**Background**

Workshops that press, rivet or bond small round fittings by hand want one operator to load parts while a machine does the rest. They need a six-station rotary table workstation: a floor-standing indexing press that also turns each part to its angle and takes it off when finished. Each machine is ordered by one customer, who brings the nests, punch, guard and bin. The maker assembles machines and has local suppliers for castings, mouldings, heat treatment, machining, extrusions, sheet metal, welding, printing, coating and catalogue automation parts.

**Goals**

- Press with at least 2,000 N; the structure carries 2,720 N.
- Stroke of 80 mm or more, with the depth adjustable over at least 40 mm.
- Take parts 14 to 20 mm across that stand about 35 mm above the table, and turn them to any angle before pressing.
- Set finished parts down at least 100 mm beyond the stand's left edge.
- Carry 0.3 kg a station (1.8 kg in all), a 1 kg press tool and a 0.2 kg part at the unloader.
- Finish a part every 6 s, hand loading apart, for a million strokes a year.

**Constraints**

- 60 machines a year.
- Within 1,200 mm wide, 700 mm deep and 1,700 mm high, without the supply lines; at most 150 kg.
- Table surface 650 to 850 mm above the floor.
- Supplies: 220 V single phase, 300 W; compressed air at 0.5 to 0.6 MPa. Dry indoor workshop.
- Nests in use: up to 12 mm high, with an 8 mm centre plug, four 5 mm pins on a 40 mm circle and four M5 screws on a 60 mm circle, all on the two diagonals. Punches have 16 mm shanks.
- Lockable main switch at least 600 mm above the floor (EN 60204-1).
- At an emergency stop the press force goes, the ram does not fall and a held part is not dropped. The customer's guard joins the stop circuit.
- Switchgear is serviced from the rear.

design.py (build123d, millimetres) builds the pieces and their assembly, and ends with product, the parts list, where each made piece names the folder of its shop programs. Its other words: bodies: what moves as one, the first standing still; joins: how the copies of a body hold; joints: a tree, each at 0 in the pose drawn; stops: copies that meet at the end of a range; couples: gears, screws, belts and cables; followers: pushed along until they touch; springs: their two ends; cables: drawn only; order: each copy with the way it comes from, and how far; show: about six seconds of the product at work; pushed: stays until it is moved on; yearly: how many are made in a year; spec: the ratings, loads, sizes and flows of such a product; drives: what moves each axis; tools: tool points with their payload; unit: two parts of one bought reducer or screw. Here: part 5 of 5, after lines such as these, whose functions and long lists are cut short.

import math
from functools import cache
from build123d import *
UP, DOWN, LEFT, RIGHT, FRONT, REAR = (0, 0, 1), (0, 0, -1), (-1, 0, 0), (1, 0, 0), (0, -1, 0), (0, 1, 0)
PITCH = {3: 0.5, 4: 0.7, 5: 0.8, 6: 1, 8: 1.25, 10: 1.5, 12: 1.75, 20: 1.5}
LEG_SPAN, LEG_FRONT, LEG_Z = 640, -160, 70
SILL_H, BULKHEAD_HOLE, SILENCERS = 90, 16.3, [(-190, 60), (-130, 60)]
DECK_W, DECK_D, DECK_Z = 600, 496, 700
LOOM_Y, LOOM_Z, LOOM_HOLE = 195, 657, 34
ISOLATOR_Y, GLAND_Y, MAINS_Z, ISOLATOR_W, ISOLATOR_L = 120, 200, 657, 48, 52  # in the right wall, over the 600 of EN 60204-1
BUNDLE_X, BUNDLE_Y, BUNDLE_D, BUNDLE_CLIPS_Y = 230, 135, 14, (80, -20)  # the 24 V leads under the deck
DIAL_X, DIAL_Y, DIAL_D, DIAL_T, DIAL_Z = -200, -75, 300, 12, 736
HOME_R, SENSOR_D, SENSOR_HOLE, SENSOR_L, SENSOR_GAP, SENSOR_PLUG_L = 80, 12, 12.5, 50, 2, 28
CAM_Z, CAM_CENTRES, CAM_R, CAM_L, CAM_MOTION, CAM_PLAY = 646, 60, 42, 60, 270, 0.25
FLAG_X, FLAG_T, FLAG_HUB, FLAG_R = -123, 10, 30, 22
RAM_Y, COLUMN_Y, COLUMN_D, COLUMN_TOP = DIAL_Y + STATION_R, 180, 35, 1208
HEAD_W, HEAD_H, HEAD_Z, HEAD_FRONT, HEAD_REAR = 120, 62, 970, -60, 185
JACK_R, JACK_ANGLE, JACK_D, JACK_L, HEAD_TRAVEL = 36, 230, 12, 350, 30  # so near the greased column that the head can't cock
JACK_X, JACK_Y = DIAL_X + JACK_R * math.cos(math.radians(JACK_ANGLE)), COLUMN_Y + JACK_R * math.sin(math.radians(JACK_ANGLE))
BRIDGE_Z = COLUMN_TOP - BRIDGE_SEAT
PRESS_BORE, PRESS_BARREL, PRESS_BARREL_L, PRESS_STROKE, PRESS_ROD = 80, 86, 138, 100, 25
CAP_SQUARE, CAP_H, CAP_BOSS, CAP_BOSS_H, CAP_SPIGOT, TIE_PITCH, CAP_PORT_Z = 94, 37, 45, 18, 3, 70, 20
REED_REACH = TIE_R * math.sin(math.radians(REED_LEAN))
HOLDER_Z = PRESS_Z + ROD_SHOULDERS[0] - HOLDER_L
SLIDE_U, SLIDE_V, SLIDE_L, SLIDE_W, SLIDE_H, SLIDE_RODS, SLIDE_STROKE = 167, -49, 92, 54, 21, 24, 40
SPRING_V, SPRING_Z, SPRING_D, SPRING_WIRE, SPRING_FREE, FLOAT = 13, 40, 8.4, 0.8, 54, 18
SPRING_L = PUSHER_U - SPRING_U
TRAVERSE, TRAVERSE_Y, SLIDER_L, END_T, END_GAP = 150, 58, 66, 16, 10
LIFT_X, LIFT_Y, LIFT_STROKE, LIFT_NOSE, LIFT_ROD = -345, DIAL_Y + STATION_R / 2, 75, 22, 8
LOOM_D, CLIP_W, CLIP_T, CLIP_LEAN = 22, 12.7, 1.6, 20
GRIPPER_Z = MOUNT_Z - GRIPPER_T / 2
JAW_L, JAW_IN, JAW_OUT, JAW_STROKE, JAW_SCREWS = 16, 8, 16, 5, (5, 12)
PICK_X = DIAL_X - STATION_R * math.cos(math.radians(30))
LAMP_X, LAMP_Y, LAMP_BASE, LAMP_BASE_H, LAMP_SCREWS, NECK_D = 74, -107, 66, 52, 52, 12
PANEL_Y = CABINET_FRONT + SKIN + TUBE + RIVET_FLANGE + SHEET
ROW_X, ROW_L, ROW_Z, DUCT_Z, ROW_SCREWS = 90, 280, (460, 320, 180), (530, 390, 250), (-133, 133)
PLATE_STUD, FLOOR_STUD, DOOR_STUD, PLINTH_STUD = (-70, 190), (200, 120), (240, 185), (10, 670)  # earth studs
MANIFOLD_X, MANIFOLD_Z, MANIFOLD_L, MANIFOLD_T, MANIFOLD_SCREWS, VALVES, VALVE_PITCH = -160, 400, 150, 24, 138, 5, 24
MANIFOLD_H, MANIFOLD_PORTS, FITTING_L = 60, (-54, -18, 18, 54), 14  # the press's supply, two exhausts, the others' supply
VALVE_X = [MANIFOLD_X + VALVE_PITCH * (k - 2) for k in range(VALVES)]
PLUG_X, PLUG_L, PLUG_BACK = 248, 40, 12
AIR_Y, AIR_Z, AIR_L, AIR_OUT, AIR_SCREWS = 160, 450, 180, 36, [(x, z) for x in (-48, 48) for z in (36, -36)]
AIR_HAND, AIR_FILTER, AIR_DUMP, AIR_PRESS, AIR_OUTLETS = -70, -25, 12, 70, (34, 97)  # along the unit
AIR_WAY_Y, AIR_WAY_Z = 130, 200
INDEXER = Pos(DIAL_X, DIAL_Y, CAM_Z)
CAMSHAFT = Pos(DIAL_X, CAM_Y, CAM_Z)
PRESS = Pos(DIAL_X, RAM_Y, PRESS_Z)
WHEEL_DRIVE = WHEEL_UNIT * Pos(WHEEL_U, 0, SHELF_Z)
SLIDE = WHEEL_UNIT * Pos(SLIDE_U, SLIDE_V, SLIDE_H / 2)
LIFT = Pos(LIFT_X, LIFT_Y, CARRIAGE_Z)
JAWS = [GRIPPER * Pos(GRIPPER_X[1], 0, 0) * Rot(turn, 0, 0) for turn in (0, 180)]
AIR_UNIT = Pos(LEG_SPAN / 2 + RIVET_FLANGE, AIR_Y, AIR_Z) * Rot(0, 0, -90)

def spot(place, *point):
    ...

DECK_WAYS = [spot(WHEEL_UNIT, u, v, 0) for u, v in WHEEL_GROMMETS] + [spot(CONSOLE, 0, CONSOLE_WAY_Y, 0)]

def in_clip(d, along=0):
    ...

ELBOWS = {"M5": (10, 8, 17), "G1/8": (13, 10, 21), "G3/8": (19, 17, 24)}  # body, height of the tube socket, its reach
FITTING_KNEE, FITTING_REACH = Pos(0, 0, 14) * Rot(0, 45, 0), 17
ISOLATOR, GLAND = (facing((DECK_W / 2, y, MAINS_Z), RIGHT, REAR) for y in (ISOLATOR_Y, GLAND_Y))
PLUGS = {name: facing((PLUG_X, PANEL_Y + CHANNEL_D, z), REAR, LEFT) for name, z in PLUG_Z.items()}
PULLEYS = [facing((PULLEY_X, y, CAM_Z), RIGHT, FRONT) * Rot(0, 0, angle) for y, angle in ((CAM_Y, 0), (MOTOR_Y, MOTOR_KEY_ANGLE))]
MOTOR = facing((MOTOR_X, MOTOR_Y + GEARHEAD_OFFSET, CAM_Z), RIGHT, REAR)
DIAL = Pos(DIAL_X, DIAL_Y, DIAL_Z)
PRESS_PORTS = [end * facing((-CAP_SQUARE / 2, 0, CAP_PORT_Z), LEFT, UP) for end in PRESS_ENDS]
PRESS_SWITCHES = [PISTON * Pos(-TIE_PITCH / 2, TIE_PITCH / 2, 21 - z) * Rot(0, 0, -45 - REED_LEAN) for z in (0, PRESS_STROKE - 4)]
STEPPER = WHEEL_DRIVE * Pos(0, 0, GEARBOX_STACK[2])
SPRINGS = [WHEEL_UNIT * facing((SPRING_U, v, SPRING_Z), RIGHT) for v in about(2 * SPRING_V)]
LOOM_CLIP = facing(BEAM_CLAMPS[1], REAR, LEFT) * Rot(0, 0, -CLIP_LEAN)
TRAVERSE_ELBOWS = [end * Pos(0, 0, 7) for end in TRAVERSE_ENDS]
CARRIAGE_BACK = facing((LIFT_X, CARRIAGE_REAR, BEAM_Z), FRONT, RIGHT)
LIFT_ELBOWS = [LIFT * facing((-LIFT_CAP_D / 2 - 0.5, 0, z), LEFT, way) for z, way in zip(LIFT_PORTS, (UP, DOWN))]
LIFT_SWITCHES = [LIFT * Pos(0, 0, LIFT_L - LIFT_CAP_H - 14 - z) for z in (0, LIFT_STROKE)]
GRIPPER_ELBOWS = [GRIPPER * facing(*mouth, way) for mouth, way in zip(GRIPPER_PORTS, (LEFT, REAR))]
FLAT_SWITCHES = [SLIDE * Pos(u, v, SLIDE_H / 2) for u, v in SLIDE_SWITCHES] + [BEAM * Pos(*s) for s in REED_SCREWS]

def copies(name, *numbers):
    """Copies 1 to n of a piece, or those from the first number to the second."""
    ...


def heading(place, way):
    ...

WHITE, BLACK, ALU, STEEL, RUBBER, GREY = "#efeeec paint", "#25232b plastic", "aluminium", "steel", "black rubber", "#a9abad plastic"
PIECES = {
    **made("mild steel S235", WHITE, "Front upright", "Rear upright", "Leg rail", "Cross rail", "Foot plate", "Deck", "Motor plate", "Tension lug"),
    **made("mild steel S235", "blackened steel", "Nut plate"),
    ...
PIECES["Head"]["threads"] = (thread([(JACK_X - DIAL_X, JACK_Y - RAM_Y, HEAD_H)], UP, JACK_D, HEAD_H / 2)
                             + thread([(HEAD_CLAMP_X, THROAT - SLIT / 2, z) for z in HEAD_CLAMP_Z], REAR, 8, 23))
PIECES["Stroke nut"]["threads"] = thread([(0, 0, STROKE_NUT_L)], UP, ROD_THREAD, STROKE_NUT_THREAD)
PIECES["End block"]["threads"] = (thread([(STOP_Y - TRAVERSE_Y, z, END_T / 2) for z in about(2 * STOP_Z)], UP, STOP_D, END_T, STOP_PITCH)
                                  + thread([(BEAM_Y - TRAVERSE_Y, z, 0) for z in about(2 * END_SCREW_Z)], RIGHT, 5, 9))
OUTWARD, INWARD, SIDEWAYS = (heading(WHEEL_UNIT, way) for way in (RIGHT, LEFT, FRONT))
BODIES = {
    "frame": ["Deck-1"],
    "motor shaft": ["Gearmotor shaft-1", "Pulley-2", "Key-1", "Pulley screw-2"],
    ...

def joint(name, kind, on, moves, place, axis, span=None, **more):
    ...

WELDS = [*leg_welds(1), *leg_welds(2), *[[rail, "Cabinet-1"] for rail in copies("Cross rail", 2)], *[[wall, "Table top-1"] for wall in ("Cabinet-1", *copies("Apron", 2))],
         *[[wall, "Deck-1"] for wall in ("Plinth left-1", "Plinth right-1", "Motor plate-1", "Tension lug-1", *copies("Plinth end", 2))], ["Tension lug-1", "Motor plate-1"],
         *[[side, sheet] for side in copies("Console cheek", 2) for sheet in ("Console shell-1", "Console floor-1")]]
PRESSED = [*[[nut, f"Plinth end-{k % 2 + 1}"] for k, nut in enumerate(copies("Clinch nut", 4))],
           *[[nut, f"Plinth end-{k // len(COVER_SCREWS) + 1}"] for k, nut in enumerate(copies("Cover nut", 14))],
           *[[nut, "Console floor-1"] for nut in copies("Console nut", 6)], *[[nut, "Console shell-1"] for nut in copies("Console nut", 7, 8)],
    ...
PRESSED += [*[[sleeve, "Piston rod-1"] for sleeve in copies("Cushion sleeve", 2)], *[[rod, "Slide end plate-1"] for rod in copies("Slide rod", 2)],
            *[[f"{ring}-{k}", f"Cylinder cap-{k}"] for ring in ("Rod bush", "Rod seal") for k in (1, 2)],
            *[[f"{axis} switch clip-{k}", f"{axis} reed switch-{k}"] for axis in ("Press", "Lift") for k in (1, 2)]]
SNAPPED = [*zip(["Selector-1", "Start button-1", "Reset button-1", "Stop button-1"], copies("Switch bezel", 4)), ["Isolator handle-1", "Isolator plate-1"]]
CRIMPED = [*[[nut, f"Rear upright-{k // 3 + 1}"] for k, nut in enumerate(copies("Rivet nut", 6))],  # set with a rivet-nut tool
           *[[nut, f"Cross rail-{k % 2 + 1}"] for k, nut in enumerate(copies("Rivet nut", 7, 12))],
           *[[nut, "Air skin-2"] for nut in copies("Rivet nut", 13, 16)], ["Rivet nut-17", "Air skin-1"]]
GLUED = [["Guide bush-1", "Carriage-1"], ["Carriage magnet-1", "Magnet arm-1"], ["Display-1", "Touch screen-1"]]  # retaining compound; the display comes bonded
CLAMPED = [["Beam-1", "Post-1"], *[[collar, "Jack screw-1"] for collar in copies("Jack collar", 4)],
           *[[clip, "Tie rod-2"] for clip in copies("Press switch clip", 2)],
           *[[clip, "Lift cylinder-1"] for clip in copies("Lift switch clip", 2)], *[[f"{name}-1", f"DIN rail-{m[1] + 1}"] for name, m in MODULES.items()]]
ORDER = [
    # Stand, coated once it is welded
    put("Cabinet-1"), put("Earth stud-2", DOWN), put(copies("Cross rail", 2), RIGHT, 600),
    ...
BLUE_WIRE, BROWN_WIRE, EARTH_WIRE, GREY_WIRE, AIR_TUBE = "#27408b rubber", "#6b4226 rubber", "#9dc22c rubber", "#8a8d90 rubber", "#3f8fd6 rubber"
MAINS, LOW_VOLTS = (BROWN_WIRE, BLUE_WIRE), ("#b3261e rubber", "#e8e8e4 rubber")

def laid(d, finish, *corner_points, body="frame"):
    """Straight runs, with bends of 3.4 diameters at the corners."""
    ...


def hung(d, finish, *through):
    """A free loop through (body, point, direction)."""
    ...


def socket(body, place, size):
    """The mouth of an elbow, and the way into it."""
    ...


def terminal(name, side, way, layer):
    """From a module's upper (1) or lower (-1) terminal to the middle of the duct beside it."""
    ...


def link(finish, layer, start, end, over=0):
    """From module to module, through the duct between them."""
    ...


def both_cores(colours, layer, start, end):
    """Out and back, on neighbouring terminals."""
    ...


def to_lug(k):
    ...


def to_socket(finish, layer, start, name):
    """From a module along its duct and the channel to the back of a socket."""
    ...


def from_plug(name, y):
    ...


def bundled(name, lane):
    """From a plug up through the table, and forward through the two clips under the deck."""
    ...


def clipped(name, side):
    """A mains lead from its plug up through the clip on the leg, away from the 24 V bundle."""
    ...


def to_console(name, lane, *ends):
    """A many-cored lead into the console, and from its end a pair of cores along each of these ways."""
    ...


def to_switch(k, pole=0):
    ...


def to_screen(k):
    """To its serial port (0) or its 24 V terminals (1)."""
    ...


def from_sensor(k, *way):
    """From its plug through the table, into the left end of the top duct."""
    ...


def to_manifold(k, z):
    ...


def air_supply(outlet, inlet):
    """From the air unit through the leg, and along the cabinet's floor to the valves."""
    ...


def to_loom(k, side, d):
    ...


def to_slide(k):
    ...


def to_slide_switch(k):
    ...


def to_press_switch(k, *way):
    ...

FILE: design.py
def to_stepper():
    """Four cores. The slack for the slide's stroke lies on the deck behind the wheel."""
    x, y, _ = DECK_WAYS[1]
    lead = laid(3.6, RUBBER, *from_plug("stepper", BUNDLE_Y + 12), (BUNDLE_X, BUNDLE_Y + 12, 490), (BUNDLE_X, BUNDLE_Y + 12, 678), (170, y, 678), (x, y, 678), (x, y, DECK_Z + 2))
    slack = [((-28, 140, 717), (-0.2, -1, -0.1)), ((-38, 106, 703), (-0.6, -1, 0)), ((-57, 88, 703), (-1, -0.6, 0.1)), ((-72, 74, 724), (0, -0.3, 1))]
    loop = [((18, 42, -45), UP), ((28, 28, -10), heading(STEPPER, (0.6, -0.6, 1))), ((50, 8, 24), UP), ((26, 0, 36), heading(STEPPER, (-1, 0, -0.2)))]
    return hung(3.6, RUBBER, *lead["through"], *[("frame", *q) for q in slack], *[("wheel bracket", spot(STEPPER, *q), way) for q, way in loop])


def to_coil(k, side):
    """To a valve's upper (1) or lower (-1) coil."""
    a = terminal("Relay board", 1, k - 5 * (side > 0), 4 + k)
    _, y, z = a[1]
    way = [(VALVE_X[k], y, z)] if side > 0 else [(-72, y, z), (-72, y, MANIFOLD_Z - 100), (VALVE_X[k], y, MANIFOLD_Z - 100)]
    return laid(3.2, RUBBER, *a, *way, (VALVE_X[k], y, MANIFOLD_Z + 78 * side))


LOOM_FOOT, LOOM_FORK, PRESS_LOOM_END = (-205, LOOM_Y, 560), spot(LOOM_CLIP, *in_clip(LOOM_D, 24)), (-286, 36, 1201)
LIFT_LOOM_TOP, LIFT_LOOM_END = (-440, 45, 1060), (-355, 2, 985)
MOTOR_BOX, DUMP_COIL = spot(MOTOR, 58, 0, 122), spot(AIR_UNIT, AIR_DUMP, AIR_OUT, -60)
CORD_END, SUPPLY_END, EARTH_Z = spot(GLAND, 0, 0, -14), spot(PLUGS["supply"], 0, 0, -PLUG_BACK), ROW_Z[2] - 25
CABLES = [
    # Mains and earth
    hung(7, RUBBER, ("frame", (800, 440, 3.5), (-1, 0.5, 0)), ("frame", (620, 510, 3.5), (-1, 0.2, 0)), ("frame", (440, 470, 3.5), (-1, -1, 0)),
         ("frame", (350, 330, 200), (-0.1, -0.2, 1)), ("frame", (345, 285, 560), (0, -0.3, 1)), ("frame", spot(GLAND, 0, 0, 28), LEFT), ("frame", CORD_END, LEFT)),
    *[laid(3, finish, CORD_END, spot(GLAND, 0, z, -40), spot(ISOLATOR, ISOLATOR_W / 2, z, -40)) for finish, z in zip((*MAINS, EARTH_WIRE), (-12, 0, 12))],
    laid(3, EARTH_WIRE, spot(ISOLATOR, -ISOLATOR_W / 2, 12, -40), spot(ISOLATOR, -ISOLATOR_W / 2 - 15, 12, -40), *to_lug(3)),
    laid(7, RUBBER, *clipped("supply", -1), spot(ISOLATOR, 0, -70, -42), spot(ISOLATOR, 0, -ISOLATOR_W / 2, -42)),
    *[laid(3, finish, SUPPLY_END, (PLUG_X, y, SUPPLY_END[2]), (PLUG_X, y, 112), (x, y, 112), (x, y, z))
      for finish, x, y, z in ((BROWN_WIRE, 180, 25, ROW_Z[2] - 41), (BLUE_WIRE, 190, 21, ROW_Z[2] - 41), (EARTH_WIRE, 120, 29, EARTH_Z))],
    *both_cores(MAINS, 6, ("Breaker", 1, -1), ("Terminal strip", 1, 4)),
    *both_cores(MAINS, 0, ("Terminal strip", 1, -2), ("Power supply", -1, -1)),
    *both_cores(MAINS, 1, ("Terminal strip", 1, 1), ("Contactor", -1, 0)),
    link(BROWN_WIRE, 0, ("Contactor", 1, 0), ("Solid-state relay", 1, 0)),
    link(BROWN_WIRE, 1, ("Contactor", 1, 0), ("Relay board", -1, 4)),
    to_socket(BROWN_WIRE, 3, ("Solid-state relay", -1, 0), "motor"),
    to_socket(BROWN_WIRE, 2, ("Relay board", -1, 5), "motor"),  # brake
    to_socket(BLUE_WIRE, 4, ("Contactor", 1, 1), "motor"),
    to_socket(EARTH_WIRE, 5, ("Earth terminal", 1, 1), "motor"),
    laid(7, RUBBER, *clipped("motor", 1), (235, 195, CAM_Z), (MOTOR_BOX[0], 195, CAM_Z), MOTOR_BOX),
    link(EARTH_WIRE, 2, ("Earth terminal", 1, -1), ("Power supply", -1, 1)),
    laid(3, EARTH_WIRE, (150, 10, EARTH_Z), (150, 10, 128), (PLATE_STUD[0], PANEL_Y + 8, 128), to_lug(0)[1]),
    laid(3, EARTH_WIRE, (140, 20, EARTH_Z), (140, 20, LEG_Z + 4), *to_lug(1)),
    hung(3, EARTH_WIRE, ("frame", (160, 35, EARTH_Z), DOWN), ("frame", (185, 90, 100), (0.4, 1, 0)), ("frame", (210, 180, 200), UP),
         ("frame", (228, 240, 320), REAR), ("frame", to_lug(2)[1], DOWN)),
    # 24 V and signals on the control plate
    *both_cores(LOW_VOLTS, 2, ("Power supply", 1, -2), ("Controller", -1, -2)),
    *both_cores(LOW_VOLTS, 3, ("Power supply", 1, 0), ("Safety relay", 1, -1)),
    *both_cores(LOW_VOLTS, 5, ("Safety relay", -1, 0), ("Stepper driver", -1, 0)),
    *both_cores(LOW_VOLTS, 5, ("Safety relay", 1, 0), ("Relay board", -1, -4)),
    link(RUBBER, 4, ("Safety relay", 1, 0), ("Contactor", 1, -1)),
    link(RUBBER, 1, ("Safety relay", 1, -1), ("Controller", -1, 3)),
    link(RUBBER, 6, ("Controller", -1, 4), ("Relay board", -1, 0)),
    link(RUBBER, 7, ("Controller", -1, 5), ("Stepper driver", 1, -1)),
    link(RUBBER, 2, ("Controller", -1, 6), ("Solid-state relay", 1, -1)),
    *[to_coil(k, side) for k in range(VALVES) for side in (1, -1)],
    laid(3.2, RUBBER, *terminal("Safety relay", -1, -1, 8), (220, 42, DUCT_Z[2]), (220, AIR_WAY_Y, DUCT_Z[2]), (262, AIR_WAY_Y, AIR_WAY_Z + 9),
         (345, AIR_WAY_Y, AIR_WAY_Z + 9), (*DUMP_COIL[:2], DUMP_COIL[2] - 40), DUMP_COIL),
    # Stop circuit: a pair for each channel, and the reset loop through the contactor's mirror contact and the reset button
    to_socket(RUBBER, 0, ("Safety relay", -1, -1), "stop"),
    to_socket(RUBBER, 1, ("Safety relay", -1, 0), "stop"),
    link(RUBBER, 7, ("Safety relay", -1, 1), ("Contactor", -1, -1)),
    to_socket(RUBBER, 6, ("Contactor", -1, -1), "stop"),
    *to_console("stop", 0, to_switch(3, 0), to_switch(3, 1), to_switch(2, 1)),
    # Console, lamp, sensors and stepper
    *[to_socket(RUBBER, k, ("Controller", 1, 6 - k), "console") for k in range(4)],
    to_socket(RUBBER, 7, ("Power supply", 1, 2), "console"),
    *to_console("console", 1, to_screen(0), to_screen(1), to_switch(0), to_switch(1), to_switch(2)),
    to_socket(RUBBER, 4, ("Power supply", 1, 2), "lamp"),
    laid(3, RUBBER, *bundled("lamp", 4), (LAMP_X, LAMP_Y, 660), (LAMP_X, LAMP_Y, DECK_Z + 25)),
    from_sensor(0, (FLAG_X + FLAG_T / 2, 103, 590), (-64, 590)),
    from_sensor(1, (-62, DIAL_Y - HOME_R, 624), (-62, 624)),
    *[to_socket(RUBBER, 5 + k, ("Controller", 1, k), "slide") for k in (0, 1)],
    *[to_slide_switch(k) for k in (0, 1)],
    *[to_socket(GREY_WIRE, 5 + k, ("Stepper driver", 1, k), "stepper") for k in (0, 1)],
    to_stepper(),
    # Air
    hung(8, "clear", ("frame", (820, 600, 4), (-1, 0.7, 0)), ("frame", (660, 690, 4), LEFT), ("frame", (575, 560, 4), (0.3, -1, 0)), ("frame", (630, 300, 4), FRONT),
         ("frame", (570, 245, 4), LEFT), ("frame", (500, 360, 4), (-0.5, 1, 0)), ("frame", (400, 420, 150), (-0.3, 0, 1)),
         ("frame", spot(AIR_UNIT, -AIR_L / 2 - FITTING_L, AIR_OUT, 0), FRONT)),
    air_supply(0, 3),
    air_supply(1, 0),
    *[laid(10, AIR_TUBE, (x, y, LEG_Z + 20), (x, y, 150), *to_manifold(k, 270)) for k, (x, y) in enumerate(SILENCERS, 1)],
    *[to_slide(k) for k in (0, 1)],
    *[to_loom(k, side, d) for k, d in enumerate((8, 6, 4, 4)) for side in (-1, 1)],
    to_socket(RUBBER, 4, ("Controller", 1, -4), "loom"),
    laid(4, RUBBER, *from_plug("loom", 118), (205, 118, DUCT_Z[0]), (205, 48, DUCT_Z[0]), (-80, 48, DUCT_Z[0]), (*LOOM_FOOT[:2], DUCT_Z[0]), LOOM_FOOT),
    # The wrapped loom carries the tubes and the reed switches' leads of press and unloader
    laid(LOOM_D, RUBBER, LOOM_FOOT, (*LOOM_FOOT[:2], LOOM_Z), (-410, LOOM_Y, LOOM_Z), spot(LOOM_CLIP, *in_clip(LOOM_D, -80)), LOOM_FORK),
    hung(18, RUBBER, ("frame", LOOM_FORK, (-0.35, 0, 1)), ("head", (-384, 105, 1092), (0.2, -0.5, 1)), ("head", PRESS_LOOM_END, (1, -0.15, 0.4))),
    hung(8, "clear", ("head", PRESS_LOOM_END, (1, -0.1, 0.7)), ("head", spot(PRESS_PORTS[1] * FITTING_KNEE, 0, 0, FITTING_REACH), (1, 0, 1))),
    hung(8, "clear", ("head", (-303, 38, 1193), (1, 0, -0.4)), socket("head", PRESS_PORTS[0], "G3/8")),
    to_press_switch(0),
    to_press_switch(1, ("head", spot(PRESS_SWITCHES[0], -18, REED_REACH, -25), DOWN)),
    *[hung(3.2, RUBBER, ("frame", LOOM_FORK, (side, -0.3, 0.5)), ("frame", spot(place, 15, 4, 2.5), FRONT)) for side, place in zip((-1, 1), FLAT_SWITCHES[2:])],
    hung(6, RUBBER, ("frame", LOOM_FORK, UP), ("frame", (-322, 135, 1005), (1, -1, 0)), socket("frame", TRAVERSE_ELBOWS[1], "G1/8")),
    hung(6, RUBBER, ("frame", LOOM_FORK, (-1, -0.3, 0.4)), ("frame", (-480, 160, 935), (-1, -0.3, 0)), ("frame", (-555, 100, 985), (-0.6, -1, 0)), socket("frame", TRAVERSE_ELBOWS[0], "G1/8")),
    hung(13, RUBBER, ("frame", LOOM_FORK, (-0.3, 0, 1)), ("carriage", LIFT_LOOM_TOP, (0.55, -1, 0)), ("carriage", LIFT_LOOM_END, (0.3, 0, -1))),
    hung(4, "clear", ("carriage", LIFT_LOOM_END, (-0.3, -0.4, 1)), socket("carriage", LIFT_ELBOWS[1], "G1/8")),
    hung(4, "clear", ("carriage", LIFT_LOOM_END, (-0.3, -0.4, -1)), socket("carriage", LIFT_ELBOWS[0], "G1/8")),
    *[hung(3.2, RUBBER, ("carriage", (-385, 10, 1040), RIGHT), ("carriage", spot(place, -3.5, 15, 0), RIGHT)) for place in LIFT_SWITCHES],
    hung(4, RUBBER, ("carriage", LIFT_LOOM_TOP, (-0.3, -1, -0.3)), ("gripper", (-490, -45, 905), DOWN), socket("gripper", GRIPPER_ELBOWS[0], "M5")),
    hung(4, "clear", ("carriage", LIFT_LOOM_TOP, (-0.3, -1, -0.5)), ("gripper", (-485, -10, 905), (0, 0.2, -1)), ("gripper", (-410, 22, 848), RIGHT),
         socket("gripper", GRIPPER_ELBOWS[1], "M5")),
]

JACK_TURN = 360 * HEAD_TRAVEL / PITCH[JACK_D]
product = {
    "name": "Rotary table workstation",
    "yearly": 60,
    "pieces": PIECES,
    "bodies": BODIES,
    "joins": [[*pair, kind] for pairs, kind in ((WELDS, "weld"), (PRESSED, "press"), (CLAMPED, "clamp"), (CRIMPED, "crimp"), (SNAPPED, "snap"), (GLUED, "glue")) for pair in pairs],
    "joints": [
        joint("index", "hinge", "frame", "camshaft", CAMSHAFT, RIGHT),
        joint("motor", "hinge", "frame", "motor shaft", PULLEYS[1], RIGHT),
        joint("dial", "hinge", "frame", "dial", INDEXER, UP),
        joint("height knob", "hinge", "frame", "jack", Pos(JACK_X, JACK_Y, BRIDGE_Z), UP, [-JACK_TURN, JACK_TURN], holds_by=["Jack screw-1", "Head-1"]),
        joint("head height", "slide", "frame", "head", Pos(DIAL_X, COLUMN_Y, HEAD_Z), UP, [-HEAD_TRAVEL, HEAD_TRAVEL], holds_by=["Head-1", "Column-1"]),
        joint("ram", "slide", "head", "ram", PRESS, UP, [-PRESS_STROKE, 0]),
        joint("wheel slide", "slide", "frame", "pusher", SLIDE, INWARD, [0, SLIDE_STROKE]),
        joint("wheel float", "slide", "pusher", "wheel bracket", SPRINGS[0], OUTWARD, [0, FLOAT]),
        joint("wheel", "hinge", "wheel bracket", "wheel", WHEEL_DRIVE, UP),
        joint("wheel rotor", "hinge", "wheel bracket", "wheel rotor", STEPPER, UP),
        joint("traverse", "slide", "frame", "carriage", CARRIAGE_BACK, RIGHT, [-TRAVERSE, 0]),
        joint("lift", "slide", "carriage", "gripper", LIFT, UP, [-LIFT_STROKE, 0]),  # as the stop sleeve is set
        joint("grip", "slide", "gripper", "rear finger", JAWS[0], FRONT, [0, JAW_STROKE]),
        joint("front grip", "slide", "gripper", "front finger", JAWS[1], REAR, [0, JAW_STROKE]),
    ],
    "stops": [{"joint": name, "at": end, "between": pair} for name, end, *pair in (
        ("head height", -HEAD_TRAVEL, "Head-1", "Jack collar-1"), ("head height", HEAD_TRAVEL, "Head-1", "Jack collar-2"),
        ("ram", 0, "Piston-1", "Cylinder cap-2"), ("ram", -PRESS_STROKE, "Stroke nut-1", "Stroke pad-1"),
        ("wheel slide", 0, "Slide rod-1", "Slide cylinder-1"), ("wheel slide", SLIDE_STROKE, "Slide rod-1", "Slide cylinder-1"),
        ("wheel float", 0, "Wheel saddle-1", "Spring bolt-1"), ("wheel float", FLOAT, "Wheel saddle-1", "Spring spacer-1"),
        ("traverse", 0, "Carriage back-1", "Shock absorber-3"), ("traverse", -TRAVERSE, "Carriage back-1", "Shock absorber-1"),
        ("lift", 0, "Lift rod-1", "Lift cylinder-1"), ("lift", -LIFT_STROKE, "Stop sleeve-1", "Lift cylinder-1"),
        ("grip", 0, "Jaw-1", "Gripper-1"), ("grip", JAW_STROKE, "Jaw-1", "Gripper-1"),
        ("front grip", 0, "Jaw-2", "Gripper-1"), ("front grip", JAW_STROKE, "Jaw-2", "Gripper-1"))],
    "couples": [
        {"follows": "motor", "drive": "index", "between": ["Pulley-2", "Pulley-1"], "belt": "Belt-1"},
        {"follows": "head height", "drive": "height knob", "ratio": -PITCH[JACK_D] / 360, "between": ["Head-1", "Jack screw-1"]},
        {"follows": "wheel rotor", "drive": "wheel", "ratio": 5, "between": ["Stepper rotor-1", "Planet carrier-1"], "unit": True},
        {"follows": "front grip", "drive": "grip", "ratio": 1, "between": ["Jaw-2", "Jaw-1"], "unit": True},
    ],
    "followers": [{"joint": "dial", "between": ["Turret-1", "Globoidal cam-1"], "pushed": True}],
    # A part of 16 meets the tyre after 25 of the slide's 40; the springs take the other 15, and press with 18 N.
    "springs": [{"copy": name, "from": ["wheel bracket", spot(place)], "to": ["pusher", spot(place, 0, 0, SPRING_L)]}
                for name, place in zip(copies("Wheel spring", 2), SPRINGS)],
    # The cylinders are rated at 0.5 MPa and peak at 0.6 MPa. One turn of the camshaft is one step of the dial.
    "drives": [
        {"joint": "index", "by": ["Gearmotor-1", "Gearmotor shaft-1"], "rated": 6.8, "peak": 9, "speed": 540, "brake": True},
        {"joint": "ram", "by": ["Cylinder barrel-1", "Piston-1"], "rated": 2270, "peak": 2720, "speed": 150},
        {"joint": "wheel slide", "by": ["Slide cylinder-1", "Slide rod-1"], "rated": 150, "peak": 180, "speed": 100},
        {"joint": "wheel", "by": ["Stepper stator-1", "Stepper rotor-1"], "rated": 1, "peak": 1.8, "speed": 720},
        {"joint": "traverse", "by": ["Traverse tube-1", "Traverse slider-1"], "rated": 155, "peak": 185, "speed": 250},
        {"joint": "lift", "by": ["Lift cylinder-1", "Lift rod-1"], "rated": 130, "peak": 155, "speed": 200},
        {"joint": "grip", "by": ["Gripper-1", "Jaw-1"], "rated": 42, "peak": 50, "speed": 50},
    ],
    "tools": [{"on": "Tool holder-1", "at": (DIAL_X, RAM_Y, HOLDER_Z), "payload_kg": 1},
              {"on": "Dial-1", "at": spot(DIAL, 0, 0, DIAL_T), "payload_kg": 1.8},
              {"on": "Gripper-1", "at": (PICK_X, LIFT_Y, GRIPPER_Z), "payload_kg": 0.2}],

    # Mains, 220 V 6 A, live and neutral: gland, lockable 20 A isolator, supply plug, breaker, terminal strip. From there to the 24 V supply (0.7 A), and
    #   through contactor, solid-state relay and motor plug to the gearmotor (0.9 A, 2.5 A starting); its brake (0.1 A) hangs on the relay board behind
    #   the same contactor. Both mains leads of the plinth are sheathed: three cores from the isolator, four to the motor.
    # Earth: from the isolator's earth terminal to the plinth and, in the supply lead, to the earth terminal; from there to supply, motor, control plate,
    #   stand and door. All above the deck is at 24 V.
    # 24 V 5 A from the supply, which limits its current: controller 0.4 A, touch screen 0.2 A, lamp 0.2 A, sensors 0.1 A, safety relay 0.1 A.
    # 24 V behind the safety relay: contactor coil 0.2 A, stepper driver 1.5 A, dump valve 0.15 A, five of the ten coils on the relay board 0.65 A.
    # Inputs: dwell and home sensors, eight reed switches (six through the looms), selector, start, the reset button's second pole, safety relay.
    # Outputs: ten coils, brake, solid-state relay, and the stepper's step, direction and enable.
    # The console lead has eight cores: the screen's 24 V pair from the supply, its RS-485 pair to the controller, three switch inputs and their common.
    # The stop lead has six cores: a pair for each of the stop button's contacts, and a pair for the reset loop. The safety relay drops motor, stepper,
    #   coils and air, and pulls in again only when reset is pressed with the contactor open; the air then rises slowly.
    # At a stop the press's valve centres and vents the upper chamber, so the force is gone, and the check in the lower line holds the ram's weight.
    #   The other four valves stay as they are; checks hold the lift up and the jaws shut. The cylinders are greased for life and take no oil.
    # Nests, punch, part sensors, guard and the bin under the unloader come with the user's tooling. Ram and dial can crush: the guard's two contacts
    #   go in series with the stop button's.
    "cables": CABLES,
    "order": ORDER,
    "show": [
        {"move": {"index": 360}, "seconds": 0.7, "steady": True},
        {"move": {"ram": -PRESS_STROKE, "wheel slide": SLIDE_STROKE, "lift": -LIFT_STROKE}, "seconds": 1},
        {"move": {"wheel": 360, "grip": JAW_STROKE}, "seconds": 0.8},
        {"move": {"ram": 0, "wheel slide": 0, "lift": 0}, "seconds": 1},
        {"move": {"traverse": -TRAVERSE}, "seconds": 0.9},
        {"move": {"grip": 0}, "seconds": 0.3},
        {"move": {"traverse": 0, "index": 720}, "seconds": 1},
    ],
    "spec": {"grams": 115000,
             "volts": 220, "watts": 300,
             "flows": [{"of": "air", "bar": 6, "in": spot(PRESS_PORTS[0], 22, 0, ELBOWS["G3/8"][1]), "out": spot(PRESS, -26, 0, CAP_H + 20), "bore": 4}],
             "loads": [{"on": "Anvil-1", "newtons": 2720, "way": DOWN}, {"on": "Head-1", "newtons": 2720, "way": UP, "at": (DIAL_X, RAM_Y, HEAD_Z)}]},
}
